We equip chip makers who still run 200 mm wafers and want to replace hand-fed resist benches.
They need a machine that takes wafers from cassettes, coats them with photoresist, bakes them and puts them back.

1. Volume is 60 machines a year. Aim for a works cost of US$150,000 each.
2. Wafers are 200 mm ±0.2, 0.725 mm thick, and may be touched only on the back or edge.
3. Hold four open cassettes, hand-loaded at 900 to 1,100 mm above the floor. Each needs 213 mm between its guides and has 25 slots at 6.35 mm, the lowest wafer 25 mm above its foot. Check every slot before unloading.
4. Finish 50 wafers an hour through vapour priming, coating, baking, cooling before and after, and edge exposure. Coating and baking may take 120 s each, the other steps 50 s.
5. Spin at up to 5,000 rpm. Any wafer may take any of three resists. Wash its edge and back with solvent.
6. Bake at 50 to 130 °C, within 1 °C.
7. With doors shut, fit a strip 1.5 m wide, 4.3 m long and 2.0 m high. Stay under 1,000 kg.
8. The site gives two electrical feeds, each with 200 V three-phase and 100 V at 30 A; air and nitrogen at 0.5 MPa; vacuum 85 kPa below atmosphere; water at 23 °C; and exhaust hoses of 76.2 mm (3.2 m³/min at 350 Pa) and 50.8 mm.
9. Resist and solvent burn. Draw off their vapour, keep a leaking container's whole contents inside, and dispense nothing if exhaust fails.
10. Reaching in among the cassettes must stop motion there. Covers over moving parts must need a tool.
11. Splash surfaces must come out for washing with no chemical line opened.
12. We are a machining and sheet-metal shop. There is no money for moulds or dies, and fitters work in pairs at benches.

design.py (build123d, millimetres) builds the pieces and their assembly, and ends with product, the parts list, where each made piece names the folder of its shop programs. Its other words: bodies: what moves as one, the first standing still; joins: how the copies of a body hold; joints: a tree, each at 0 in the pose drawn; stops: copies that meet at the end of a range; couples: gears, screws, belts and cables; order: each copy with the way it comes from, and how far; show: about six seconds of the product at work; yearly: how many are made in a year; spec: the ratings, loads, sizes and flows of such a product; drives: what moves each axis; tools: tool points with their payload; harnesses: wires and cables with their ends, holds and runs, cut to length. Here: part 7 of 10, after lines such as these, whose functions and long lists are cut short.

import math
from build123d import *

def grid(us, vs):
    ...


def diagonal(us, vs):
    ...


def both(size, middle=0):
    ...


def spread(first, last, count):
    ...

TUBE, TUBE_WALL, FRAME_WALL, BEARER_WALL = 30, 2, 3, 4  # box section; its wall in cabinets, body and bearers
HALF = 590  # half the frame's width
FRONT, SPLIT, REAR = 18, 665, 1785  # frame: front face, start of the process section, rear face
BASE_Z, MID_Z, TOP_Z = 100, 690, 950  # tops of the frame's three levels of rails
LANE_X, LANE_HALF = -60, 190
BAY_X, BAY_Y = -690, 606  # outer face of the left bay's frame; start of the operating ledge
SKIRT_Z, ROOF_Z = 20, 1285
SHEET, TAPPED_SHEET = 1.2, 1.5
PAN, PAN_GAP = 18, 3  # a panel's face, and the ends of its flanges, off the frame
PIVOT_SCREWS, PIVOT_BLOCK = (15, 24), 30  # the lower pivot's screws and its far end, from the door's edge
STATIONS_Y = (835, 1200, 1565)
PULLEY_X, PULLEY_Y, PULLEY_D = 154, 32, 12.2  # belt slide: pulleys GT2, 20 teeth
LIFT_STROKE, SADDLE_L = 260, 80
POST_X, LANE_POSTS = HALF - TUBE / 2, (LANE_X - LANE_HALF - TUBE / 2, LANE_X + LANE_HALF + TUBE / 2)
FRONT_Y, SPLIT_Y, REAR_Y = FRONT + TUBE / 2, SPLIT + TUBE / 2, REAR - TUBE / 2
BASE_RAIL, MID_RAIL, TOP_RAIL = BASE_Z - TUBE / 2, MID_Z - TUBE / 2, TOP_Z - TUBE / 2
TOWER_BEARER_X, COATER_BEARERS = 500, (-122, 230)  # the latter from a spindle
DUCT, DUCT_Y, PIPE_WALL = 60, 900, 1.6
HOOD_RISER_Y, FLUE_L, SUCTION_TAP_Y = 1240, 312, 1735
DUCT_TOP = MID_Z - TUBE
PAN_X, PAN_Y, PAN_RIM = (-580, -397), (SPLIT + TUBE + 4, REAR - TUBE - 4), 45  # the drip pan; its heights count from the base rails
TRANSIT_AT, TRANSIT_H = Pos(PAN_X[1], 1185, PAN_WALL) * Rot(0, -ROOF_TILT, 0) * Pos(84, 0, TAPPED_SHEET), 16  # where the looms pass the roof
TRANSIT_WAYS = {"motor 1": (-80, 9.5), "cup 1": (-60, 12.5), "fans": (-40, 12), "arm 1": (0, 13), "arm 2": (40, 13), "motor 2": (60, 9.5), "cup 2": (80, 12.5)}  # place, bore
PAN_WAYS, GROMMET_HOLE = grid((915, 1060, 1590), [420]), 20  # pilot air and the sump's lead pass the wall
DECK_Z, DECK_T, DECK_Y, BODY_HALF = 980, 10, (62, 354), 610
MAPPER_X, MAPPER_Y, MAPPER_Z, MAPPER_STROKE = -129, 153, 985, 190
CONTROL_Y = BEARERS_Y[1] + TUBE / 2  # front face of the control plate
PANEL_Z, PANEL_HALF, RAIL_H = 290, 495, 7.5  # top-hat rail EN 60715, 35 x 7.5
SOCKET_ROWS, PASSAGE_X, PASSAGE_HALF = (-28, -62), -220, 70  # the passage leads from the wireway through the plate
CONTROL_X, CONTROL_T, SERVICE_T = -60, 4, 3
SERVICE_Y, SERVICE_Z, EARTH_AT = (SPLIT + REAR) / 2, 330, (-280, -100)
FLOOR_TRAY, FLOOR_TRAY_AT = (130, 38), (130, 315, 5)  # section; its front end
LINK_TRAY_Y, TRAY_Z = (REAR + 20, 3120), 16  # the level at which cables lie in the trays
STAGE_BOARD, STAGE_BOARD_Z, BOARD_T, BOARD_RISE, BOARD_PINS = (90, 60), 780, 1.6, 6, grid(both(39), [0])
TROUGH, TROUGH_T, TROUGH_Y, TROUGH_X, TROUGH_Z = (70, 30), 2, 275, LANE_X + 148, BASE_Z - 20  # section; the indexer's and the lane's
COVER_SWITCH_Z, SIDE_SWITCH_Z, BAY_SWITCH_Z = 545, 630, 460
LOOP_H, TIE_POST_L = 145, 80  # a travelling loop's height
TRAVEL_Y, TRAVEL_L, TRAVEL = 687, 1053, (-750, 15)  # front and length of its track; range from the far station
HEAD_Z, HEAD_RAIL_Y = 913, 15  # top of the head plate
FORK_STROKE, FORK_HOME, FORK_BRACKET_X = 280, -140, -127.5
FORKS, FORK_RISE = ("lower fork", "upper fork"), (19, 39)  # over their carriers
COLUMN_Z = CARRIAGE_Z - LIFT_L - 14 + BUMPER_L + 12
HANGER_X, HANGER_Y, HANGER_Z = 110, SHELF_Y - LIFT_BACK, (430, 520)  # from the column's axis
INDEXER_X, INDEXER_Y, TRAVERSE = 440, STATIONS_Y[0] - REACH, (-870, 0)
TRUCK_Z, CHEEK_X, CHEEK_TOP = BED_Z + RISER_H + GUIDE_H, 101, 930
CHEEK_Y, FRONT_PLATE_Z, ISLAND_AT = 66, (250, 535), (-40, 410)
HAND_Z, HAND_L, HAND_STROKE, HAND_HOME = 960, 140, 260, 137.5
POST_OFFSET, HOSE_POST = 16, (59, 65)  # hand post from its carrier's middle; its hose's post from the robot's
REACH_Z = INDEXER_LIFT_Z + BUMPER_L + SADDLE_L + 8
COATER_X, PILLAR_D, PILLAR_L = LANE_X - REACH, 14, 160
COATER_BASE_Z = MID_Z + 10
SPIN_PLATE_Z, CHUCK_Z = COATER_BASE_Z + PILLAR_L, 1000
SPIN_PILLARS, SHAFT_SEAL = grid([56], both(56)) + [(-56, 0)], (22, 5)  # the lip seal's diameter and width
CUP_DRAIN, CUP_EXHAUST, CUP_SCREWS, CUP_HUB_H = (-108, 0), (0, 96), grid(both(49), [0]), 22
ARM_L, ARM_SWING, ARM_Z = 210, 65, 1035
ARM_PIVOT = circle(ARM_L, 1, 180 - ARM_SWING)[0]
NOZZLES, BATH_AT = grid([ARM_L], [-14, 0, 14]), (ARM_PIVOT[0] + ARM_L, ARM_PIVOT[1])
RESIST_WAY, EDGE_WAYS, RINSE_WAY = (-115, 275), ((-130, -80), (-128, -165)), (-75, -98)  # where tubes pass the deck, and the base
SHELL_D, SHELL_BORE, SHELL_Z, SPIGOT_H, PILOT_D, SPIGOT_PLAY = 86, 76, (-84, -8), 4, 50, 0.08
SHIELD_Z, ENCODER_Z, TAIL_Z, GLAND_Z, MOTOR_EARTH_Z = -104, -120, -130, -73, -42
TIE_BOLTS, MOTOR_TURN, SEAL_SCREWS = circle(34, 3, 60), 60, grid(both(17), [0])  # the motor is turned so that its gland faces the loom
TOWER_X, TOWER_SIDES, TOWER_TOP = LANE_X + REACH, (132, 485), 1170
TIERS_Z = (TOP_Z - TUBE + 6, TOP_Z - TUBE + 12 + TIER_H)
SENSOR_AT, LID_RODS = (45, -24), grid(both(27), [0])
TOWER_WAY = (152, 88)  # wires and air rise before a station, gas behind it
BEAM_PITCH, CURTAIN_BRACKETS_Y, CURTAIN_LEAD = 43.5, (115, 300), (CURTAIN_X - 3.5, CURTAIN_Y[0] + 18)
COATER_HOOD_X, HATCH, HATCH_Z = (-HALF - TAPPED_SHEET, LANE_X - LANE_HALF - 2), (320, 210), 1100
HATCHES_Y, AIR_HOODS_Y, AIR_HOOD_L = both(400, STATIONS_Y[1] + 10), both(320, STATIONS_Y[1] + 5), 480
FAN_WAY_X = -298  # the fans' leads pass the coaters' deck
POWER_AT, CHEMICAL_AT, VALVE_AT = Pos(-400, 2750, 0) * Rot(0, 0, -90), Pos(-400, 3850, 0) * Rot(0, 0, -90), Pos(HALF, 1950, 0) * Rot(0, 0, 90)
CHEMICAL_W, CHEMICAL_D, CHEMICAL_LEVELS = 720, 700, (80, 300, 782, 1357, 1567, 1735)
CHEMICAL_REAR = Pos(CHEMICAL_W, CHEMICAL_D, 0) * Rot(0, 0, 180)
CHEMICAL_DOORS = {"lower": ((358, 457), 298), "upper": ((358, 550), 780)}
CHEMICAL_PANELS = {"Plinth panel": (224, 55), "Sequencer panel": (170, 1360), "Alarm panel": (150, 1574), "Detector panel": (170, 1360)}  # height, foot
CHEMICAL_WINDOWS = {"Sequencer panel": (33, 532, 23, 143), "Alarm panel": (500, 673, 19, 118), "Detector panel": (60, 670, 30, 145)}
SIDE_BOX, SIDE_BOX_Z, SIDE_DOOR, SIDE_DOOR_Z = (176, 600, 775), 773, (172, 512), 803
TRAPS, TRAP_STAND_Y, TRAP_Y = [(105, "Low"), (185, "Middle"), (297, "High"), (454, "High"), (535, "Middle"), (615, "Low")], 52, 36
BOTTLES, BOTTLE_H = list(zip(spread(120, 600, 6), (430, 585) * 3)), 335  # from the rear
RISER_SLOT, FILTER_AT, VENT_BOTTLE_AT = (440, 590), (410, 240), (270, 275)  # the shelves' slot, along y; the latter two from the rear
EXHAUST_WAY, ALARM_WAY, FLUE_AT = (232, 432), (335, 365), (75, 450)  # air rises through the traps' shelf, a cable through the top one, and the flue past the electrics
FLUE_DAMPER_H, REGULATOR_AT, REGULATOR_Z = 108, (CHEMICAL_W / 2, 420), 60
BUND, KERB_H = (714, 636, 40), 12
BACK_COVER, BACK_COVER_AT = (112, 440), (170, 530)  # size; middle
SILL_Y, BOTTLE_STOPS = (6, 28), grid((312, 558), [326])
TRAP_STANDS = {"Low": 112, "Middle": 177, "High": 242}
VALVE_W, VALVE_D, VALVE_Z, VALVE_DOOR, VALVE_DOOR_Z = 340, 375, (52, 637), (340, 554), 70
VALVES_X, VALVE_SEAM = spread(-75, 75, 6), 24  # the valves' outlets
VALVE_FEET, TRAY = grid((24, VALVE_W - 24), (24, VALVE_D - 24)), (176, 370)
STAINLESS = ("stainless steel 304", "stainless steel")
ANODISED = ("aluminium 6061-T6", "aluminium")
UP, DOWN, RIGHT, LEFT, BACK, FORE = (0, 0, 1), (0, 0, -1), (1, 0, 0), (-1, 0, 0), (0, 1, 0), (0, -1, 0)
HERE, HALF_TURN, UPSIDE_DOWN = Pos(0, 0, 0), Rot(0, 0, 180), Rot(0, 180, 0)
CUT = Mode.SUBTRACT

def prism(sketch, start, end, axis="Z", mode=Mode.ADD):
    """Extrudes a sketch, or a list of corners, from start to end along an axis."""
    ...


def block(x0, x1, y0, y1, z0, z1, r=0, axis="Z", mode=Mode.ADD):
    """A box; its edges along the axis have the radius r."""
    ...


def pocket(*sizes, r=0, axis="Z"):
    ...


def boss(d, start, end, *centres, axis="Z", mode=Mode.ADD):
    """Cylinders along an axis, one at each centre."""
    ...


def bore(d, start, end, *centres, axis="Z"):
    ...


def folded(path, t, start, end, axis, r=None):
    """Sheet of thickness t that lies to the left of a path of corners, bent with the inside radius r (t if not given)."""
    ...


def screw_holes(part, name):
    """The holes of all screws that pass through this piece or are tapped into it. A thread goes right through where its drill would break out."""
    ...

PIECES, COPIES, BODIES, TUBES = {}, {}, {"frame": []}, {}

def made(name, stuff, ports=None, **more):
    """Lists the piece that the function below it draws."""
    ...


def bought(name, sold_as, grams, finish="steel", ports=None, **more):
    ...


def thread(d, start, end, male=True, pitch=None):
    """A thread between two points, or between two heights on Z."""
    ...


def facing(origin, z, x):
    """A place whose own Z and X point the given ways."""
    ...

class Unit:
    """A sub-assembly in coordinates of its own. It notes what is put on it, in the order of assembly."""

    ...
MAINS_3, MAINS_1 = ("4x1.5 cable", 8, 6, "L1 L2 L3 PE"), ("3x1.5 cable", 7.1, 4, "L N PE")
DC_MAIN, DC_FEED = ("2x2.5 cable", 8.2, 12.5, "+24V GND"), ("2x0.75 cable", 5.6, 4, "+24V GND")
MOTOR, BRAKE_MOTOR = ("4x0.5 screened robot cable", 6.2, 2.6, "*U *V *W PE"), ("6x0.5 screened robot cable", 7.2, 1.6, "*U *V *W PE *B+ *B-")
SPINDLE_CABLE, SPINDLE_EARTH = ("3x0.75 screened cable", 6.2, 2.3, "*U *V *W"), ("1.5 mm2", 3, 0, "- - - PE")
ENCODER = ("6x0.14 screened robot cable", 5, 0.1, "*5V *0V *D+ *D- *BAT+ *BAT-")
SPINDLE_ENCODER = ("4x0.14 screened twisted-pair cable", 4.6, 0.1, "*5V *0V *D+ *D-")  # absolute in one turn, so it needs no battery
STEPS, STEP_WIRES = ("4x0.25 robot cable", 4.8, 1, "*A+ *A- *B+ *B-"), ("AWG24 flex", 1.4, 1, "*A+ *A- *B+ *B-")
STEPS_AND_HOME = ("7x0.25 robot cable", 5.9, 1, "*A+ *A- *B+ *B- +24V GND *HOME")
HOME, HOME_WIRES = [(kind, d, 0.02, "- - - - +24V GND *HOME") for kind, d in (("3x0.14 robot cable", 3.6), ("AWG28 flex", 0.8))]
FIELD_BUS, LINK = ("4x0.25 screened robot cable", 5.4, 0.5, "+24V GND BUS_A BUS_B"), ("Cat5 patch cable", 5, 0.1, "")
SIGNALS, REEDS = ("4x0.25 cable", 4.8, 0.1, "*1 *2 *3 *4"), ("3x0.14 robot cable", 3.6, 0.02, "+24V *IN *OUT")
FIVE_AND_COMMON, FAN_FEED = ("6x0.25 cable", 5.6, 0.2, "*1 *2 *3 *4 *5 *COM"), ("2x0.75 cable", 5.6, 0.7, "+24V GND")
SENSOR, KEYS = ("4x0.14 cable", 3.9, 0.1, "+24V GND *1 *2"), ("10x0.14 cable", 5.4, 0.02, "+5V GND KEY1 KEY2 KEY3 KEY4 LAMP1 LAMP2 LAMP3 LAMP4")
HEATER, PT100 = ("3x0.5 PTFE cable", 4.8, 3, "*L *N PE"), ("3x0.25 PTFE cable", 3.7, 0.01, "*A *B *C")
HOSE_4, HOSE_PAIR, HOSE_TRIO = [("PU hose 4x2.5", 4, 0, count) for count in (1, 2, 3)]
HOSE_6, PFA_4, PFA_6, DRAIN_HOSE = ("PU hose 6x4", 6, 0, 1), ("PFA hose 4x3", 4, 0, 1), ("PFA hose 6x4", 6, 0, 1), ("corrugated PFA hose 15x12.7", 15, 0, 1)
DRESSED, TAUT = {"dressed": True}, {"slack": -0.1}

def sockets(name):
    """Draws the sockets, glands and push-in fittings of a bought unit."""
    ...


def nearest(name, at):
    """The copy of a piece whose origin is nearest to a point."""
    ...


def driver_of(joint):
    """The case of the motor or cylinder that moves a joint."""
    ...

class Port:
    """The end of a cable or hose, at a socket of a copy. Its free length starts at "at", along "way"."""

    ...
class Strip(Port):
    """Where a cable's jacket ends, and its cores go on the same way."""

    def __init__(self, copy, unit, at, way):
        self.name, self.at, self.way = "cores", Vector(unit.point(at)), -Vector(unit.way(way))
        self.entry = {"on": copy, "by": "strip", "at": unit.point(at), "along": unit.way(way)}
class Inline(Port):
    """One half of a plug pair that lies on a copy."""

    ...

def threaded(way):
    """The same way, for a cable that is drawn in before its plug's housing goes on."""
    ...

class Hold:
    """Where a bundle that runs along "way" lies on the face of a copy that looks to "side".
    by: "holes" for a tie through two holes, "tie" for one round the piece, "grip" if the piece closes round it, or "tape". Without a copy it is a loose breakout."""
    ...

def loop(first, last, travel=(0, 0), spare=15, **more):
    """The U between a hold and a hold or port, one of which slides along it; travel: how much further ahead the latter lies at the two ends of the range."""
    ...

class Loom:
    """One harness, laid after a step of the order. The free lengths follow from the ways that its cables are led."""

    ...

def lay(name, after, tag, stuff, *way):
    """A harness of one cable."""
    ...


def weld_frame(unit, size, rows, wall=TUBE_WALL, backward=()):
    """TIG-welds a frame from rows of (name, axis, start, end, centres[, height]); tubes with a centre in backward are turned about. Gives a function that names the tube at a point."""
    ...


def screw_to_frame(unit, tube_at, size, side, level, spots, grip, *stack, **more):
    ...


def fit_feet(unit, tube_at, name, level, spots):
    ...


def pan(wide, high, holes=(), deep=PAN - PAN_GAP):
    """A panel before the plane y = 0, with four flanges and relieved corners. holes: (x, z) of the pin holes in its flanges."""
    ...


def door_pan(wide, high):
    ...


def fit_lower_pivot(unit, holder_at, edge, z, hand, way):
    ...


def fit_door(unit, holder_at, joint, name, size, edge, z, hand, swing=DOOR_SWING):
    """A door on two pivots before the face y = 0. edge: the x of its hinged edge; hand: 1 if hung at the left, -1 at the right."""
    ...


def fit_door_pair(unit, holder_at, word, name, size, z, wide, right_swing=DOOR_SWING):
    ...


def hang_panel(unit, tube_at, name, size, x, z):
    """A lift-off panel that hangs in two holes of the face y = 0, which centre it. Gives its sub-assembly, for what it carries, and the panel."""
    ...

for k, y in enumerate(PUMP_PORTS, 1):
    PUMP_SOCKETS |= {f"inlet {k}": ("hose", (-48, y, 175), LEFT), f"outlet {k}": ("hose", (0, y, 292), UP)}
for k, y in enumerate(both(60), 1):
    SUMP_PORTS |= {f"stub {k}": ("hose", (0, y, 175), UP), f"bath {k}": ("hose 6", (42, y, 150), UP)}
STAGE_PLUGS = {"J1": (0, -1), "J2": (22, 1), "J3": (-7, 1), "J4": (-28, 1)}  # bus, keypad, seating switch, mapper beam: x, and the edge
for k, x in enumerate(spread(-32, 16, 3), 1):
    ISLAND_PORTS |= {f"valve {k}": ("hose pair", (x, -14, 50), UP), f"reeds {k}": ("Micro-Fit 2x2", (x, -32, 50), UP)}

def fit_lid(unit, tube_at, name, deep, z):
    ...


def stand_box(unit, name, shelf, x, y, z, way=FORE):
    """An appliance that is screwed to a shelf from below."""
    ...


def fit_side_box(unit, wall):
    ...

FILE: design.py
def fit_chemical_cabinet(machine):
    unit, wide, deep, t = machine.aside("chemical cabinet", CHEMICAL_AT), CHEMICAL_W, CHEMICAL_D, TUBE
    base, top, xs, ys, levels = CHEMICAL_LEVELS[0] - t, CHEMICAL_LEVELS[-1], (t / 2, wide - t / 2), (t / 2, deep - t / 2), [z - t / 2 for z in CHEMICAL_LEVELS]
    tube_at = weld_frame(unit, t, [
        ("Chemical cabinet post", "Z", base, top, grid(xs, ys)),
        ("Chemical cabinet rail", "X", t, wide - t, grid(ys, levels[1:])),
        ("Chemical cabinet side rail", "Y", t, deep - t, grid(xs, levels[1:4]))], backward=grid(xs, ys[1:]) + grid(ys[1:], levels[3:]))
    fit_feet(unit, tube_at, "Insert foot", base, grid(xs, ys))
    floors = [z + 2 for z in CHEMICAL_LEVELS[1:5]]
    shelves = [unit.put(f"{name} shelf", (0, 0, z - 2), way=RIGHT, travel=wide + 20, weld=[tube_at(unit, (x, 100, z - 2)) for x in xs]) for name, z in zip(("Canister", "Trap", "Sequencer"), floors)]
    shelves.append(unit.put("Alarm shelf", (0, 0, CHEMICAL_LEVELS[4]), way=FORE, travel=deep + 20, weld=[tube_at(unit, (100, y, CHEMICAL_LEVELS[4])) for y in ys]))
    for name, shelf, z in zip(("Bund wall", "Shelf kerb"), shelves, floors):
        bund, way = unit.at(Pos(wide / 2, deep / 2, z)), [(0, 0, BUND[2] + 5), (wide, 0, 0)]
        wall = bund.put(name, way=way, weld=shelf)
        bund.put(name, HALF_TURN, way=way, weld=[shelf, wall])
        unit.put("Slot collar", (0, 0, z), way=way, weld=[shelf, wall])
    gas_stand = unit.put("Low trap stand", Pos(*REGULATOR_AT, floors[0]) * Pos(0, 60, 0) * HALF_TURN, way=way, weld=shelves[0])  # keeps the nitrogen panel over the bund's brim
    sides = [unit.put("Chemical cabinet side", (x, 0, base), way=side, weld=tube_at(unit, (post, 1, top))) for x, post, side in zip((-SHEET, wide), xs, (LEFT, RIGHT))]
    side_box_at = fit_side_box(unit, sides[1])
    fit_lid(unit, tube_at, "Chemical cabinet lid", deep, top)
    flue = unit.at(Pos(*FLUE_AT, floors[2]))
    damper = flue.put("Flue damper", way=[(30, 0, 2), (0, deep / 2, 0)])
    flue.screw("button 4x6", UP, 0, diagonal(both(27), both(27)[::-1]), 3, damper, shelves[2])
    flue.put("Exhaust switch", facing((36, 0, 28), RIGHT, UP), way=[(15, 0, 0), (0, deep / 2, 0)])
    flue.put("Flue", (0, 0, FLUE_DAMPER_H), travel=FLUE_L, clamp=damper)
    for shelf, z, spot in zip(shelves[1::2], floors[1::2], (EXHAUST_WAY, ALARM_WAY)):
        unit.put("Shelf grommet", (*spot, z - 2), snap=shelf)
    rear, over_kerb = unit.at(CHEMICAL_REAR), [(0, 0, KERB_H + 2), (0, -380, 0)]
    rear.put("Bottle stop", *[(*spot, floors[1]) for spot in BOTTLE_STOPS], way=over_kerb, weld=shelves[1])
    stand_box(unit, "Flow alarm unit", shelves[3], 586, 31, floors[3])
    for side, name, x in [(unit, "Cabinet breaker", 86), (unit, "Sequencer", 436), (rear, "Leak alarm", 517)] + [(rear, "Leak detector", x) for x in (180, 265, 350, 598)]:
        stand_box(side, name, shelves[2], x, 31, floors[2])
    foot = rear.at(Pos(*FILTER_AT, floors[1]))
    foot.put("Pin seal", (0, 30, 0.6), way=over_kerb)  # in the foot's recess, round its screw
    capsule = foot.put("Solvent filter", way=over_kerb)
    foot.screw("button 4x6", DOWN, 0, [(0, 30)], 2, shelves[1], capsule, travel=120)
    seat = unit.at(Pos(*REGULATOR_AT, floors[0] + REGULATOR_Z))
    seat.screw("button 4x8", BACK, 60, grid(both(30), [TRAP_STANDS["Low"] - 12 - REGULATOR_Z]), 2, gas_stand, seat.put("Nitrogen regulator", way=FORE, travel=deep))
    for shelf, z in zip(shelves[:2], floors):
        unit.put("Leak probe", facing((wide - 22, 255, z), UP, BACK), way=[(0, 0, BUND[2] + 10), (-60, 0, 0), (0, -300, 0)], glue=shelf)
    rear.put("Vent bottle", (*VENT_BOTTLE_AT, floors[1]), way=over_kerb, rests=shelves[1])
    for k, (x, height) in enumerate(TRAPS, 1):
        place, high = Pos(x, TRAP_STAND_Y + 4, floors[1]), TRAP_STANDS[height]
        bench = rear.aside(f"trap {k}", place)
        stand, holder = bench.put(f"{height} trap stand"), bench.put("Trap holder", (0, 0, high), way=BACK)
        bench.screw("button 4x6", FORE, 0, grid(both(30), [high - 12]), 2, stand, holder)
        bench.put("Trap tank", (0, TRAP_Y, high - 58), travel=90, rests=holder)
        bench.put("Vent valve", (-14, TRAP_Y, high + 88))
        rear.fit(bench, over_kerb)
        rear.at(place).screw("button 4x6", UP, 0, grid(both(28), [-14]), 2, stand, shelves[1], travel=40)
    sill = rear.put("Trap sill", (wide / 2, 0, CHEMICAL_LEVELS[2]), way=FORE)
    screw_to_frame(rear, tube_at, "button 4x6", UP, CHEMICAL_LEVELS[2], grid(spread(55, wide - 55, 3), [SILL_Y[1] - 9]), 2, sill, travel=50)
    bay = rear.at(Pos(0, 0, floors[1]))
    for row in (BOTTLES[::2], BOTTLES[1::2]):
        bay.put("Resist bottle", *[(*spot, 0) for spot in row], way=[(0, 0, BUND[2] + 2), (0, 400, 0)], rests=shelves[1])
    unit.put("Solvent canister", *[(x, 200, floors[0]) for x in both(165, wide / 2)], way=[(0, 0, BUND[2] + 2), (0, -350, 0)], rests=shelves[0])
    back = unit.put("Chemical cabinet back", (0, deep, base), way=BACK)
    screw_to_frame(unit, tube_at, "button 4x6", BACK, deep, grid(xs, (120, 700)), TAPPED_SHEET, back)
    hatch = unit.at(Pos(BACK_COVER_AT[0], deep + TAPPED_SHEET, BACK_COVER_AT[1]))
    hatch.screw("button 3x6", BACK, 0, grid(both(49), both(160)), SHEET, hatch.put("Back cover", way=BACK), back)
    fit_door_pair(unit, tube_at, "chemical lower", "Chemical cabinet lower door", *CHEMICAL_DOORS["lower"], wide)
    fit_door_pair(unit, tube_at, "chemical upper", "Chemical cabinet upper door", *CHEMICAL_DOORS["upper"], wide, 107)  # the side box ends the right one's swing
    fit_door_pair(rear, tube_at, "chemical rear", "Chemical cabinet upper door", *CHEMICAL_DOORS["upper"], wide)
    for hand in (1, -1):  # rests under the rear doors' free corners
        fit_lower_pivot(rear, tube_at, wide / 2 + hand * 8, CHEMICAL_DOORS["upper"][1] - 5.5, hand, FORE)
    box = unit.at(Pos(wide + SHEET, 0, 0))
    fit_door(box, side_box_at, "side box door", "Side box door", SIDE_DOOR, SIDE_BOX[0], SIDE_DOOR_Z, -1)
    z = SIDE_BOX_Z + SIDE_BOX[2]
    box.screw("button 3x6", FORE, 0, grid((15, SIDE_BOX[0] - 15), [z - 25]), SHEET, box.put("Side box cover", (0, 0, z - 212), way=FORE), side_box_at(box, (0, 0, z)))
    machine.fit(unit, BACK, 800)
    return tube_at


def close_chemical_cabinet(machine, tube_at):
    """Its panels are hung on once the lines to the body are in."""
    for name, (high, z) in CHEMICAL_PANELS.items():
        bench, panel = hang_panel(machine.at(CHEMICAL_AT * (CHEMICAL_REAR if name == "Detector panel" else HERE)), tube_at, name, (CHEMICAL_W, high, TUBE / 2), 0, z)
        if name in CHEMICAL_WINDOWS:
            bench.put(name.replace("panel", "pane"), (0, 0, z), way=BACK, glue=panel)


# ================================================================ Valve unit


@made("Valve unit shell", STAINLESS)
def make_valve_unit_shell():
    # Front and left side in one; the door's opening is in its front
    with BuildPart() as part:
        high = VALVE_Z[1] - VALVE_Z[0]
        folded([(0, VALVE_D), (0, 0), (VALVE_W, 0), (VALVE_W, VALVE_SEAM)], TAPPED_SHEET, 0, high, "Z")
        pocket(26, VALVE_W - 18, 0, 2, VALVE_DOOR_Z - VALVE_Z[0] + 12, VALVE_DOOR_Z - VALVE_Z[0] + VALVE_DOOR[1] - 3)
        screw_holes(part, "Valve unit shell")
    return part.part


@made("Valve unit back", STAINLESS)
def make_valve_unit_back():
    # With the right side; it carries the valves, and the tubes pass its window
    with BuildPart() as part:
        folded([(VALVE_W, VALVE_SEAM - VALVE_D), (VALVE_W, 0), (TAPPED_SHEET, 0)], TAPPED_SHEET, 0, VALVE_Z[1] - VALVE_Z[0], "Z")
        pocket(60, VALVE_W - 30, -2, 0, 20, 120, r=10, axis="Y")
        screw_holes(part, "Valve unit back")
    return part.part


@made("Valve unit floor", STAINLESS, threads=[thread(12, (x, y, 0), (x, y, 6), False) for x, y in VALVE_FEET])
def make_valve_unit_floor():
    with BuildPart() as part:
        block(TAPPED_SHEET, VALVE_W - TAPPED_SHEET, TAPPED_SHEET, VALVE_D - TAPPED_SHEET, 0, 6, r=TAPPED_SHEET)
        bore(12, 0, 6, *VALVE_FEET)
    return part.part


@made("Valve unit rim", STAINLESS)
def make_valve_unit_rim():
    # Takes the lid's screws and the door's catch
    with BuildPart() as part:
        high = VALVE_Z[1] - VALVE_DOOR_Z - VALVE_DOOR[1] + 3
        block(TAPPED_SHEET, VALVE_W - TAPPED_SHEET, 0, 22, -high, 0, r=TAPPED_SHEET)
        screw_holes(part, "Valve unit rim")
    return part.part


@made("Valve unit lid", STAINLESS)
def make_valve_unit_lid():
    with BuildPart() as part:
        block(0, VALVE_W, 0, VALVE_D, 0, 2, r=3)
        screw_holes(part, "Valve unit lid")
    return part.part


@made("Valve unit door", STAINLESS)
def make_valve_unit_door():
    with BuildPart() as part:
        door_pan(*VALVE_DOOR)
    return part.part


@made("Pull strip", ANODISED)
def make_pull_strip():
    # Along the door's free edge
    with BuildPart() as part:
        prism([(0, 14), (9, 0), (18, 14), (18, VALVE_DOOR[1] - 14), (0, VALVE_DOOR[1] - 14)], -2, 0, "Y")
    return part.part


VALVE_SOCKETS = {"inlet": ("hose", (-106, -18, 20), LEFT), "pilot": ("hose 6", (90, -26, 30), RIGHT), "coils": ("gland", (90, -26, 10), RIGHT), "switches": ("gland", (90, -10, 20), RIGHT),
                 **{label: ("hose", (x, -18, -16), DOWN) for label, x in zip(("edge 1", "back 1", "bath 1", "bath 2", "back 2", "edge 2"), VALVES_X)}}


@bought("Solvent valves", "block of five gas-operated PTFE diaphragm valves, normally shut, one inlet, with pilot solenoids 24 V 1 W, needle valves and flow switches", 900, "white plastic", material="PTFE", ports=VALVE_SOCKETS)
def make_solvent_valves():
    # For both cups' edge and back rinse; the middle one feeds both nozzle baths
    with BuildPart() as part:
        block(-90, 90, -36, 0, 0, 40, r=2)
        boss(28, -78, -36, *grid(VALVES_X[:2] + [0] + VALVES_X[4:], [20]), axis="Y")
        boss(14, -16, 0, *grid(VALVES_X, [-18]))
        boss(14, -106, -90, (-18, 20), axis="X")
        bore(4, -16, 20, *grid(VALVES_X, [-18]))
        bore(4, -106, VALVES_X[-1] + 4, (-18, 20), axis="X")
        screw_holes(part, "Solvent valves")
        sockets("Solvent valves")
    return part.part


@made("Drip tray", STAINLESS)
def make_drip_tray():
    # Lies on the lid
    with BuildPart() as part:
        pan(*TRAY, deep=24)
    return part.part


@bought("Tube coil", "PFA tube 6.35 x 4.35, coil of three turns", 110, "#d8cdb0 plastic", material="PFA")
def make_tube_coil():
    # Lies in the tray
    with BuildPart() as part:
        with BuildSketch():
            RectangleRounded(TRAY[0] - 12, TRAY[1] - 14, 60)
            RectangleRounded(TRAY[0] - 38, TRAY[1] - 40, 47, mode=CUT)
        extrude(amount=12)
        fillet(part.edges().group_by(Axis.Z)[-1], 5)
    return part.part


def fit_valve_unit(machine):
    unit, (low, top) = machine.aside("valve unit", VALVE_AT), VALVE_Z
    shell = unit.put("Valve unit shell", (0, 0, low))
    back = unit.put("Valve unit back", (0, VALVE_D, low), way=BACK, weld=shell)
    floor = unit.put("Valve unit floor", (0, 0, low), way=DOWN, weld=shell)
    unit.put("Leak probe", facing((240, 135, low + 6), UP, BACK), glue=floor)
    rims = [unit.put("Valve unit rim", (0, y, top), weld=shell) for y in (TAPPED_SHEET, VALVE_D - 22 - TAPPED_SHEET)]
    unit.put("Levelling foot", *[(x, y, 0) for x, y in VALVE_FEET], way=DOWN, travel=100)
    wall = unit.at(Pos(0, VALVE_D - TAPPED_SHEET, 0))
    valves = wall.put("Solvent valves", (VALVE_W / 2, 0, 330), way=FORE, travel=400)
    wall.screw("button 4x12", BACK, 0, grid(both(44, VALVE_W / 2), [350]), TAPPED_SHEET, back, valves)
    leaf, door = fit_door(unit, lambda _, p: rims[0] if p[1] > 5 else shell, "valve unit door", "Valve unit door", VALVE_DOOR, 0, VALVE_DOOR_Z, 1)
    unit.tap(rims[0], 3, 6, FORE, TAPPED_SHEET, grid(PIVOT_SCREWS, [VALVE_DOOR_Z + VALVE_DOOR[1] + 6.5]), listed=False)  # in one with the shell, for the pivot's screws
    unit.put("Lock keeper", Pos(VALVE_W - 44, 0, VALVE_DOOR_Z - 11) * HALF_TURN, way=FORE, weld=shell)  # a ledge under the door's free corner
    leaf.put("Pull strip", (VALVE_W - 22, -PAN, VALVE_DOOR_Z + 10), way=FORE, glue=door)
    lid = unit.put("Valve unit lid", (0, 0, top))
    for y, rim in zip((TAPPED_SHEET, VALVE_D - 22 - TAPPED_SHEET), rims):
        unit.screw("button 4x8", UP, top, grid((14, VALVE_W - 14), [y + 11]), 2, lid, rim)
    tray = unit.put("Drip tray", Pos((VALVE_W - TRAY[0]) / 2, VALVE_D - 2, top + 2 + PAN) * Rot(90, 0, 0), rests=lid)
    unit.put("Tube coil", (VALVE_W / 2, VALVE_D - 2 - TRAY[1] / 2, top + 2 + SHEET), rests=tray)
    machine.fit(unit, RIGHT, 500)


# ================================================================ Wiring and hoses

def wire_indexer_panel(panel):
    """200 V passes the isolator to the amplifier, 100 V feeds the 24 V supply; the safety relay enables the drives."""
    strip, relay, rack, amplifier, driver = "Terminal strip", "Safety relay", "Control rack", "Servo amplifier", "Stepper driver"
    panel.link("P1", MAINS_3, ("Isolator", "load"), (amplifier, "mains"))
    panel.link("P2", MAINS_1, (strip, "group 1"), ("Power supply", "mains"))
    panel.link("P3", DC_MAIN, ("Power supply", "output"), (strip, "group 4"))
    for k, load in enumerate((relay, driver, rack), 5):
        panel.link(f"P{k}", DC_FEED, (strip, f"group {k}"), (load, "supply"))
    panel.link("D1", LINK, (rack, "link 1"), (amplifier, "link 1"))
    panel.link("D2", LINK, (amplifier, "link 2"), (driver, "link 2"))
    panel.link("K1", SIGNALS, (relay, "stop 1"), (amplifier, "stop"))
    panel.link("K2", SIGNALS, (amplifier, "onward"), (driver, "stop"))
    panel.link("K3", SIGNALS, (relay, "state"), (rack, "guard"))


def wire_stage(machine, panel, k, x):
    """Keypad, seating switch and mapper beam go to the stage's board, and that by the field bus to the rack."""
    stage, board, after = machine.at(Pos(x, 0, 0)), f"Stage board-{k}", "@keypad ledge"
    face, over = CONTROL_Y - BOARD_RISE - 5, STAGE_BOARD_Z + 60  # level with the plugs; above them
    motor, source = Port(driver_of(f"mapper {k}"), "motor"), panel.port("Stepper driver", f"motor {k}")
    lay("mapper motor", panel.last, f"S{k}", STEPS_AND_HOME, source, *panel.lane(source, motor), motor)
    tie = lambda u, z, way, **more: Hold(stage, (u, CONTROL_Y, z), way, panel.plate, FORE, **more)
    lay("stage bus", panel.last, f"B{k}", FIELD_BUS, *panel.upward("Control rack", f"bus {k}", x - CONTROL_X, -10), tie(0, 570, UP), tie(0, STAGE_BOARD_Z - 110, UP), Port(board, "J1"))
    u, under = STAGE_PLUGS["J2"][0], TOP_Z - TUBE
    lay("keypad", after, f"C{k}", KEYS, Port(board, "J2", fitted_in_place=True), tie(u, over + 40, UP), DRESSED,
        *map(stage.point, [(u, CONTROL_Y - 3, under - 8), (u, 76, under - 8), (5, 34, under + 36)]), Port(f"Keypad-{k}", "tail"))
    u = STAGE_PLUGS["J3"][0]
    lay("seating switch", after, f"G{k}", ("2x0.14 cable", 3.5, 0.01, "SEATED GND"), Port(board, "J3"), tie(u, over + 20, UP), DRESSED,
        *map(stage.point, [(u, CONTROL_Y - 2, under - 8), (u, 160, under - 8), (u, 160, DECK_Z - 17)]), Port(f"Seating switch-{k}", "contact"))
    arm, post, under = stage.at(Pos(MAPPER_X, MAPPER_Y, MAPPER_Z)), f"Mapper post-{k}", lambda at, way: Hold(arm, at, way, f"Mapper arm-{k}", DOWN, "tape")
    with Loom(f"F{k} mapper beam", f"Mapper receiver-{k}") as loom:
        plug, cores, u = Port(board, "J4", after=after), Strip(post, arm, (0, -16.65, -45), UP), MAPPER_X + 45
        on_post = lambda z: Hold(arm, (0, -15, z), UP, post, FORE, "tape", after=after)
        loom.lay("F", ("4x0.08 robot cable", 3.3, 0.02, "EMITTER GND BEAM GND"), plug, stage.point(((STAGE_PLUGS["J4"][0] + u) / 2, face, over + 25)),
                 *loop(tie(u, over - 15, DOWN, after=after), Hold(arm, (5, 0, -250), UP, post, RIGHT, "tie", after=after), (0, -MAPPER_STROKE)),
                 arm.point((7, -16, -220)), on_post(-198), TAUT, on_post(-80), TAUT, cores)
        loom.lay("F", ("AWG28 flex", 0.8, 0.02, "EMITTER GND"), cores, arm.point((0, -16.2, -1.2)), under((0, -35, 0), FORE),
                 *map(arm.point, [(0, -50, -1), (12, -62, -1)]), under((50, -62, 0), RIGHT), *map(arm.point, [(66, -62, -1), (77, -55.5, -2)]), Port(f"Mapper emitter-{k}", "lead"))
        loom.lay("F", ("AWG28 flex", 0.8, 0.02, "- - BEAM GND"), cores, *map(arm.point, [(0, -16.2, -12), (6.5, -16.5, -1.5), (6.5, 18, -1.5), (0, 28, -1)]), under((0, 100, 0), BACK),
                 *map(arm.point, [(0, 186, -1), (10, 195, -1)]), under((40, 195, 0), RIGHT), *map(arm.point, [(52, 195, -1), (58, 189, -1)]), Port(f"Mapper receiver-{k}", "lead"))


def wire_guards(machine, panel):
    """Each side's light curtain and its front panel's switch go to the safety relay; on the left, the bay panel's switch lies in series."""
    for k, (side, hand) in enumerate((("right", 1), ("left", -1)), 1):
        at, strip, (x, y) = lambda u, *rest: (hand * u, *rest), f"Upright curtain strip-{k}", CURTAIN_LEAD
        with Loom(f"{side} guards", "@top window") as loom:
            slot, low = (460, -420)[hand < 0], Hold(machine, at(485, CONTROL_Y, 600), UP, panel.plate, FORE)
            loom.lay(f"L{k}", SENSOR, *threaded(panel.upward("Safety relay", f"curtain {k}", slot, -10)), at(485, CONTROL_Y - 2, 570), low,
                     Hold(machine, at(485, CONTROL_Y, 880), UP, panel.plate, FORE), DRESSED, at(485, CONTROL_Y - 2, 912), at(485, y, 912), at(485, y, 960), at(x, y, 960), Port(strip, f"{side} foot"))
        lay("curtain link", "@top window", f"L{k + 2}", ("AWG28", 0.8, 0.1, SENSOR[3]), Port(strip, f"{side} link"), Port(f"Top curtain strip-{k}", f"{side} link"))
        switch = nearest("Cover switch", at(POST_X, FRONT, COVER_SWITCH_Z))
        socket = ("Safety relay", "cover 1") if hand > 0 else ("Terminal strip", "group 11")
        lay("cover switch", panel.last, f"L{k + 4}", SENSOR, *panel.upward(*socket, hand * 460, -70), at(POST_X, CONTROL_Y - 70, COVER_SWITCH_Z), Port(switch, "lead"))
    start, switch = panel.port("Terminal strip", "group 12"), Port(nearest("Cover switch", (BAY_X, FRONT_Y, BAY_SWITCH_Z)), "lead")
    lay("cover switch", panel.last, "L15", SENSOR, start, *panel.lane(start, (-PANEL_HALF - 60, SOCKET_ROWS[1])), switch.at + 30 * switch.way, switch)
    panel.link("L16", SIGNALS, ("Safety relay", "cover 2"), ("Terminal strip", "group 10"))


def lay_servo(loom, panel, tie, axis, joint, power, *way):
    """A servo's two cables, from the amplifier through the panel's passage."""
    for letter, stuff, socket, end in (("M", power, "motor", "power"), ("E", ENCODER, "encoder", "encoder")):
        loom.lay(f"{letter}{axis}", stuff, *panel.through("Servo amplifier", f"{socket} {axis}", tie), *way, Port(driver_of(joint), end))


def wire_indexer(machine, panel, tower):
    """A flat loop in the trough feeds the robot; from there a hanging loop goes to the lift's shelf, and a third to the hand."""
    robot, plate, island = machine.at(Pos(INDEXER_X, INDEXER_Y, 0)), "Robot front plate-1", "Valve island-1"
    trough = lambda x: Hold(machine, (x, TROUGH_Y, TROUGH_Z + TROUGH_T), RIGHT, "Loop trough-2", UP)
    on_plate = lambda x, z, way: Hold(robot, (x, -CHEEK_Y - 3, z), way, plate, FORE)
    with Loom("traverse motor", "@indexer valves") as loom:
        lay_servo(loom, panel, panel.back_tie(60), 1, "indexer traverse", MOTOR, (-490, 280, 250), Hold(machine, (-540, 380, 250), BACK))
    with Loom("indexer robot", "@indexer valves") as loom:
        back = panel.back_tie()
        trunk = [trough(-270), *loop(trough(15), Hold(robot, (10, TROUGH_Y - INDEXER_Y, TROUGH_Z + LOOP_H), LEFT, plate, UP), TRAVERSE, cover="bonded")]
        lay_servo(loom, panel, back, 2, "indexer lift", BRAKE_MOTOR, *trunk)
        to_valves = [*trunk, robot.point((-42, -150, 245)), on_plate(-5, 305, UP)]
        loom.lay("B5", FIELD_BUS, *panel.through("Control rack", "bus 5", back), *to_valves, Port(island, "bus"))
        drop, y = tower_drop(tower, 440)
        way = [*drop[1:], *along_tray(-15, y - 90, 350), (110, TROUGH_Y, 30), Hold(machine, (-100, TROUGH_Y, TROUGH_Z), LEFT, "Loop trough-2", DOWN), (-330, 320, 70), (-400, 325, 120), (-350, 285, 115)]
        loom.lay("", HOSE_6, *tower.toward("Air set", "outlet 4", drop[0]), *way, *to_valves, Port(island, "air"))
        loom.lay("", HOSE_6, *from_inlet(tower, "vacuum 4", drop[0]), *way, *to_valves, Port(island, "vacuum"))
        post = nearest("Tie post", robot.point((0, 0, REACH_Z)))
        lift = loop(on_plate(80, 515, DOWN), Hold(Unit("", COPIES[post]), (0, -4, TIE_POST_L - 4), DOWN, post, FORE, "tie"), (0, -LIFT_STROKE), cover="braid")
        to_slide, under = [*panel.through("Stepper driver", "motor 5", back), *trunk, on_plate(30, 500, UP), *lift], Hold(robot, (54, -95, REACH_Z - 8), BACK, "Reach plate-1", DOWN)
        loom.lay("S5", STEPS, *to_slide, Port(driver_of("hand reach"), "coils"))
        loom.lay("S5", HOME, *to_slide, under, robot.point((47, -58, REACH_Z - 23)), Hold(robot, (44, 30, REACH_Z - 20), BACK, "Lift shelf-2", DOWN, "tape"),
                 robot.point((30, 106, REACH_Z - 48)), Port("Home sensor-3", "lead"))
        reach = loop(Hold(robot, (HOSE_POST[0] - 3.2, HOSE_POST[1], REACH_Z + 22), FORE, "Lid spacer-3", LEFT, "tape"), Port("Hand post-1", "vacuum"), (0, HAND_STROKE))
        loom.lay("V1", HOSE_4, Port(island, "hand"), *lift, under,
                 *map(robot.point, [(54, -55, REACH_Z - 23), (54, 90, REACH_Z - 28), (54, 114, REACH_Z - 12), (54, 95, REACH_Z + 4)]), *reach)
    edge = lambda name, x, z, by: Hold(robot, (x, -CHEEK_Y, z), UP, f"{name} cheek-1", FORE, by)
    left, right = [edge("Lift", -CHEEK_X, z, "tape") for z in spread(590, 860, 3)], [robot.point((50, -100, 550))] + [edge("Pin", CHEEK_X, z, "tie") for z in (630, 745)]
    onward = {"right centring": [edge("Pin", CHEEK_X, 870, "tape")]}
    for name, way, users in (("left centring", left, [(1, "left centring", "rear ")]), ("pins and right centring", right, [(2, "handover pins", ""), (3, "right centring", "")])):
        with Loom(name, "@indexer valves") as loom:
            for k, joint, side in users:
                loom.lay(f"A{k}", HOSE_PAIR, Port(island, f"valve {k}"), *way, *onward.get(joint, []), Port(driver_of(joint), side + "air"))
                loom.lay(f"R{k}", REEDS, Port(island, f"reeds {k}"), *way, *onward.get(joint, []), Port(driver_of(joint), side + "reeds"))


def wire_main_robot(machine, panel):
    """A flat loop in the lane's trough, a hanging loop into the column, and the forks' wires on through the hollow actuator."""
    robot, hanger = machine.at(Pos(LANE_X, STATIONS_Y[-1], 0)), "Loop hanger-1"
    trough = lambda y: Hold(machine, (TROUGH_X, SERVICE_Y + y, BASE_Z + TROUGH_T), BACK, "Loop trough-1", UP)
    with Loom("travel motor", "@main robot") as loom:
        lay_servo(loom, panel, panel.back_tie(60), 1, "main travel", MOTOR, (110, 760, 230), (-60, 720, 230), Hold(machine, (-160, 720, 440), UP))
    with Loom("main robot", "@main robot") as loom:
        back, post = panel.back_tie(), nearest("Tie post", robot.point((0, 0, COLUMN_Z)))
        trunk = [trough(-200), *loop(trough(70), Hold(robot, (TROUGH_X - LANE_X, 100, BASE_Z + LOOP_H), FORE, hanger, UP), TRAVEL, cover="bonded")]
        lay_servo(loom, panel, back, 2, "main lift", BRAKE_MOTOR, *trunk)
        on_hanger = lambda y, way: Hold(robot, (HANGER_X + 2, y, HANGER_Z[0] + 15), way, hanger, RIGHT)
        trunk += [on_hanger(90, UP), *loop(on_hanger(-5, DOWN), Hold(Unit("", COPIES[post]), (4, 0, TIE_POST_L - 10), DOWN, post, RIGHT, "tie"), (0, -LIFT_STROKE), cover="braid"),
                  robot.point((0, 0, COLUMN_Z + 20))]
        lay_servo(loom, panel, back, 3, "main turn", MOTOR, *trunk)
        head = robot.at(Pos(0, 0, HEAD_Z) * Rot(0, 0, -90))
        for k, (joint, hand) in enumerate(zip(FORKS, (1, -1)), 1):
            pair, at = ("Column-1", head, (0, hand * 26, -190)), lambda x, y, z: head.point((x, hand * y, z))
            tie = lambda x: Hold(head, (x, hand * 55, -8), (math.copysign(1, x), 0, 0), "Head plate-1", DOWN)
            loom.lay(f"S{k}", STEPS_AND_HOME, *panel.through("Stepper driver", f"motor {k}", back), *trunk, Inline(joint, *pair, DOWN, mates=f"S{k} fork leads.plug"))
            with Loom(f"S{k} fork leads", "@main robot") as leads:
                rising = [Inline("plug", *pair, UP, mates=f"main robot.{joint}", fitted_in_place=True), {"dressed": False, "cover": "twisted", "slack": 2},
                          at(0, 3, -100), at(0, 3, -22), at(0, 14, -5.5), at(0, 34, -6), at(4, 48, -11), tie(30)]
                leads.lay(f"S{k}", STEP_WIRES, *rising, tie(100), at(124, 55, -10), at(124, 57, -58), at(PULLEY_X, 57, -58), Port(driver_of(joint), "coils"))
                leads.lay(f"S{k}", HOME_WIRES, *rising, at(44, 55, -13), at(44, 63, -13), at(-20, 63, -13), tie(-45), tie(-100), at(-120, 50, -12), at(-125, 39, -34), at(FORK_HOME - 2, 39, -34), Port(f"Home sensor-{k}", "lead"))

def wire_coater(machine, frame, panel, k, place):
    """Spindle and cup are fed along one side of the base, nozzle arm and edge rinse along the other; the resist comes straight up from its pump."""
    unit, valves, hand = machine.at(place), f"Valve manifold {k}", 3 - 2 * k
    on_base = lambda x, y: Hold(unit, (x, y, COATER_BASE_Z), FORE, f"Coater base-{k}", UP)
    over, after = COATER_BASE_Z + 25, "@coater deck"
    motor = unit.at(Pos(0, 0, SPIN_PLATE_Z) * Rot(0, 0, MOTOR_TURN))
    gland = Hold(motor, (SHELL_D / 2 + 6, 0, GLAND_Z), LEFT, f"Motor gland-{k}", by="grip")
    feed = threaded(panel.toward("Servo amplifier", f"motor {k}", through_roof(f"motor {k}")))
    with Loom(f"M{k} spindle motor", after) as loom:
        feed += [unit.point((hand * 20 + 25, 265, over - 15)), on_base(52, 165)]
        loom.lay(f"M{k}", SPINDLE_CABLE, *feed, gland, TAUT, Port(f"Stator winding-{k}", "power"))
        loom.lay(f"M{k}", SPINDLE_EARTH, *feed, *map(motor.point, [(135, 22, -152), (62, 16, -125), (46, 24, -80)]), Port(nearest("Earth stud", gland.at), "ring"))
    with Loom(f"spindle and cup {k}", after) as loom:
        start, way = through_roof(f"cup {k}"), [unit.point((hand * 20 + 45, 275, over - 15)), on_base(78, 150)]
        loom.lay(f"E{k}", SPINDLE_ENCODER, *panel.toward("Servo amplifier", f"encoder {k}", start), *way, unit.point((78, 45, over + 15)), Port(f"Encoder case-{k}", "encoder"))
        loom.lay("V", HOSE_6, *panel.toward(valves, "chuck", start), *way, unit.point((30, 72, over - 3)), Port(nearest("Vacuum seal", unit.point((0, 0, over))), "vacuum"))
        way.append(on_base(108, 20))
        loom.lay("A", HOSE_PAIR, *panel.toward(valves, "valve 1", start), *way, Port(driver_of(f"cup {k}"), "air"))
        loom.lay("R", REEDS, *panel.toward(valves, "reeds 1", start), *way, Port(driver_of(f"cup {k}"), "reeds"))
    with Loom(f"nozzle arm and edge rinse {k}", after) as loom:
        start, fork = through_roof(f"arm {k}"), Hold(unit, (-50, 320, over), FORE)
        loom.lay("A", HOSE_PAIR, *panel.toward(valves, "valve 2", start), fork, Port(driver_of(f"nozzle lift {k}"), "air"))
        loom.lay("R", REEDS, *panel.toward(valves, "reeds 2", start), fork, Port(driver_of(f"nozzle lift {k}"), "reeds"))
        side, pillar = on_base(-122, 190), nearest("Spin pillar", unit.point((*SPIN_PILLARS[-1], COATER_BASE_Z)))
        on_pillar = Hold(unit, (SPIN_PILLARS[-1][0] - PILLAR_D / 2, 0, COATER_BASE_Z + 100), UP, pillar, LEFT, "tie")
        loom.lay(f"S{k}", STEPS_AND_HOME, *panel.toward("Stepper driver", f"motor {k}", start), fork, *loop(side, Port(driver_of(f"nozzle swing {k}"), "coils"), spare=35))
        loom.lay("A", HOSE_PAIR, *panel.toward(valves, "valve 3", start), fork, side, on_base(-76, 70), on_pillar, Port(driver_of(f"edge rinse {k}"), "air"))
    pump, arm, after = f"Resist pump-{k}", unit.at(Pos(*ARM_PIVOT, ARM_Z)), f"@nozzle arm {k}"
    with Loom(f"resist {k}", after) as loom:
        way = [Hold(unit, (-DUCT / 2, 170, DUCT_TOP - DUCT / 2), BACK, "Exhaust duct-1", LEFT, "tape"), unit.point((-65, 262, DUCT_TOP - 8)), unit.point((-95, 285, over + 20)), Hold(unit, (*RESIST_WAY, TOP_Z), UP, nearest("Tube grommet", unit.point((*RESIST_WAY, TOP_Z))), by="grip"),
               arm.point((-5, 45, 45)), Hold(arm, (80, 0, 10), RIGHT, f"Nozzle arm-{k}", UP, "tie")]
        for n, (x, y) in enumerate(NOZZLES, 1):
            loom.lay("", PFA_6, Port(pump, f"outlet {n}"), *[unit.point((-2, 88 - 14 * n, 545)), unit.point((-38, 122 - 6 * n, 592))] * (k == 2), *way, arm.point((x - 30, y, 52)), Port(nearest("Resist nozzle", arm.point((x, y, 0))), "tail"))
    source, pilots = panel.port(valves, "pilots"), Port(pump, "pilots")
    lay("pump pilots", after, f"A{k}", HOSE_TRIO, source, source.at + Vector(-34, 0, 55), *through_wall(2 * k - 2), pilots.at + Vector(-6, -4, 130), pilots)
    hose, tube = (([(-522, 900, 570), (-505, 1040, 490), (-485, 1128, 400)], [(-330, 1085, 820), (-430, 1125, 735), (-468, 1135, 640), (-445, 1145, 400)]),
                  ([(-320, 1500, 610), (-345, 1400, 588), (-400, 1330, 572), (-465, 1280, 490)], [(-535, 1325, 800), (-520, 1285, 690), (-480, 1225, 540), (-442, 1245, 380)]))[k - 1]
    lay("drain", after, f"N{k}", DRAIN_HOSE, Port(f"Drain spigot-{k}", "tail"), unit.point((*CUP_DRAIN, MID_Z)), *hose, Port("Drain sump-1", f"stub {k}"))
    lay("bath drain", after, f"N{k + 2}", PFA_6, Port(f"Nozzle bath-{k}", "drain"), *tube, Port("Drain sump-1", f"bath {k}"))


def through_roof(loom):
    """Where the transit on the drip pan's roof closes round a loom."""
    return Hold(Unit("", Pos(0, 0, BASE_Z) * TRANSIT_AT), (0, TRANSIT_WAYS[loom][0], TRANSIT_H / 2), UP, "Loom transit-1", by="grip")


def through_wall(number):
    """Up before the wireway and through a grommet of the drip pan's wall, into the wet bay."""
    y, z = PAN_WAYS[number]
    return [(PAN_X[1] + x, y + v, BASE_Z + z - drop) for x, v, drop in ((48, -10, 45), (10, 0, 0), (-8, 0, 0), (-36, 18, 40))]


def wire_fans(machine, panel):
    """Both fan filter units take 24 V from the coaters' strip, where the hatches' switches lie in series with those of the side panels."""
    with Loom("fans", "@coater hood") as loom:
        start, middle = through_roof("fans"), STATIONS_Y[1]
        way = [Hold(machine, (FAN_WAY_X, middle, TOP_Z), UP, nearest("Tube grommet", (FAN_WAY_X, middle, TOP_Z)), by="grip"), Hold(machine, (COATER_HOOD_X[1] - TAPPED_SHEET, middle, ROOF_Z - 130), UP, "Coater wall-1", LEFT, "tape")]
        for k, onward in enumerate((FORE, BACK), 1):
            fan, roof = Port(f"Air filter-{k}", "supply"), Hold(machine, (FAN_WAY_X, middle + 170 * onward[1], ROOF_Z - TAPPED_SHEET), onward, "Coater hood-1", DOWN, "tape")
            loom.lay(f"P{k + 17}", FAN_FEED, *panel.toward("Terminal strip", f"group {k + 4}", start), *way, roof, fan.at + Vector(12, -40 * onward[1], -42), fan)
        way += [Hold(machine, (COATER_X, middle, ROOF_Z - TAPPED_SHEET), LEFT, "Coater hood-1", DOWN, "tape"), Hold(machine, (-HALF, middle, ROOF_Z - 90), DOWN, "Coater hood-1", RIGHT, "tape")]
        for k, y in enumerate(HATCHES_Y, 1):
            loom.lay(f"L{k + 16}", SENSOR, *panel.toward("Terminal strip", f"group {k}", start), *way, Port(nearest("Cover switch", (-HALF, y, HATCH_Z)), "lead"))


def wire_tower(machine, frame, panel):
    """Each pair of stations has a loom; water runs through both cool plates and the flow meter in turn, and all three lids are exhausted."""
    after, (u, v), valves = "@thermal tower", TOWER_WAY, "Valve manifold"
    for k, (y, slot, joints) in enumerate(zip(STATIONS_Y, (-480, 0, 260), (("exposure head", "primer pins"), ("cool pins 1", "bake pins 1"), ("cool pins 2", "bake pins 2"))), 1):
        lower, upper = (machine.at(Pos(TOWER_X, y, z)) for z in TIERS_Z)
        with Loom(f"stations {k}", after) as loom:
            start, ties = panel.breakout(slot), [Hold(lower, (x, -v, -6), RIGHT, "Tower deck-1", DOWN) for x in (10, 98)]
            rising = [lower.point((u + 6, -v - 8, 30)), upper.point((u + 6, -v - 4, -10))]
            for n, joint, way in zip((2 * k - 1, 2 * k), joints, ([lower.point((u - 6, -v + 3, 0))], rising)):
                loom.lay(f"A{n}", HOSE_PAIR, *panel.toward(valves, f"valve {n}", start), *ties, *way, Port(driver_of(joint), "air"))
                loom.lay(f"R{n}", REEDS, *panel.toward(valves, f"reeds {n}", start), *ties, *way, Port(driver_of(joint), "reeds"))
            for letter, stuff, socket, end, x, spot in (("H", HEATER, "heater", Port(f"Heater-{k}", "power"), u - 6, (75, -36)), ("T", PT100, "sensor", Port(f"Plate sensor-{k}", "sensor"), u - 1, SENSOR_AT)):
                loom.lay(f"{letter}{k}", stuff, *threaded(panel.toward("Temperature controller", f"{socket} {k}", start)), *ties, DRESSED, lower.point((x, -v - 8, -14)),
                         *map(upper.point, [(x, -v - 8, 12), (x - 22, spot[1], 12), (*spot, 12)]), end)
            if k == 1:
                loom.lay("S3", STEPS_AND_HOME, *panel.toward("Stepper driver", "motor 3", start), Port(driver_of("exposure turn"), "coils"))
                loom.lay("V", HOSE_6, *panel.toward(valves, "chuck", start), lower.point((-30, 60, -140)), Port(nearest("Vacuum seal", lower.point((0, 0, 0))), "vacuum"))
    inlet, bearer = lambda label: Port("Inlet manifold-1", label), frame(machine, (TOWER_BEARER_X, SERVICE_Y, TOP_RAIL - TUBE))
    with Loom("water and exhaust", after) as loom:
        ties = [Hold(machine, (440, 1735, MID_Z), UP)] + [Hold(machine, (TOWER_BEARER_X, y, TOP_Z - 2 * TUBE), FORE, bearer, DOWN, "tape") for y in spread(1560, 1380, 3)]
        below = lambda port: [port.at - Vector(0, 0, 70), port]
        loom.lay("", HOSE_6, inlet("water in 1"), ties[0], *below(Port("Cool plate cover-2", "in")))
        loom.lay("", HOSE_6, *below(Port("Cool plate cover-2", "out"))[::-1], ties[-1], *below(Port("Cool plate cover-1", "in")))
        loom.lay("", HOSE_6, Port("Flow meter-1", "inlet"), *ties, *below(Port("Cool plate cover-1", "out")))
        for k, way in ((1, ties), (2, ties[:1])):
            loom.lay("", PFA_6, inlet(f"exhaust {k}"), *way, *lid_way(machine, k, Port(f"Plate lid-{k}", "gas")))
        onward = [Hold(machine, (TOWER_BEARER_X, y, TOP_Z - 2 * TUBE), FORE, bearer, DOWN, "tape") for y in (1200, 1030)]
        loom.lay("", PFA_6, inlet("exhaust 3"), *ties, *onward, *lid_way(machine, 0, Port("Primer lid-1", "exhaust"), 8))
    switch, end = Port("Flow meter-1", "switch"), panel.port(valves, "flow")
    lay("water flow", after, "G6", REEDS, switch, switch.at + 30 * switch.way, *panel.lane((PANEL_HALF + 23, -110), (PANEL_HALF + 23, SOCKET_ROWS[1]), end), end)


def lid_way(machine, station, port, aside=0):
    """Up through both floors of the tower, and in a bow to a lid's port. A second tube runs so far aside."""
    (u, v), (lower, upper) = TOWER_WAY, (machine.at(Pos(TOWER_X, STATIONS_Y[station], z)) for z in TIERS_Z)
    return [lower.point((u + aside, v, -10)), upper.point((u + aside, v, -5)), upper.point((135 + aside, 125 + aside, 28)), Hold(upper, (80, 160 + 3 * aside, 0), LEFT, "Tower shelf-1", UP),
            port.at + 54 * port.way + Vector(5, 0, -31), port]


def along_tray(lane, start, end):
    """In the floor tray or the link tray, from one y to another."""
    return [{"in": "Link tray-1" if start > REAR else "Floor tray-1"}, *[(FLOOR_TRAY_AT[0] + lane, y, TRAY_Z) for y in (start, end)]]


def tower_drop(panel, x, by="holes"):
    """Down the face of the tower's panel to the floor tray. Gives the two ties, the point under them, and its y."""
    y = SERVICE_Y + x
    return [panel.front_tie(x, by), Hold(panel.unit, (x, 0, -170), DOWN, panel.plate, FORE, by), (FLOOR_TRAY_AT[0] + 46, y, TRAY_Z)], y


def indexer_drop(panel, x):
    """Down the face of the indexer's panel, and under the frame to the floor tray's front end."""
    return [panel.front_tie(x), *[Hold(panel.unit, (x, 0, z), DOWN, panel.plate, FORE) for z in (0, -90)], *map(panel.unit.point, [(x, -48, -170), (x, -48, -235)]), (FLOOR_TRAY_AT[0] + 40, 230, 30)]


def backward(way):
    """The same way, for cables that come from its other end."""
    for hold in (item for item in way if isinstance(item, Hold)):
        hold.way = -hold.way
    return way[::-1]


def from_inlet(panel, label, tie):
    """From the inlet manifold into the rear end of the tower's wireway, and to a front tie."""
    return [Port("Inlet manifold-1", label), tie.at + Vector(110, 0, 55), tie]
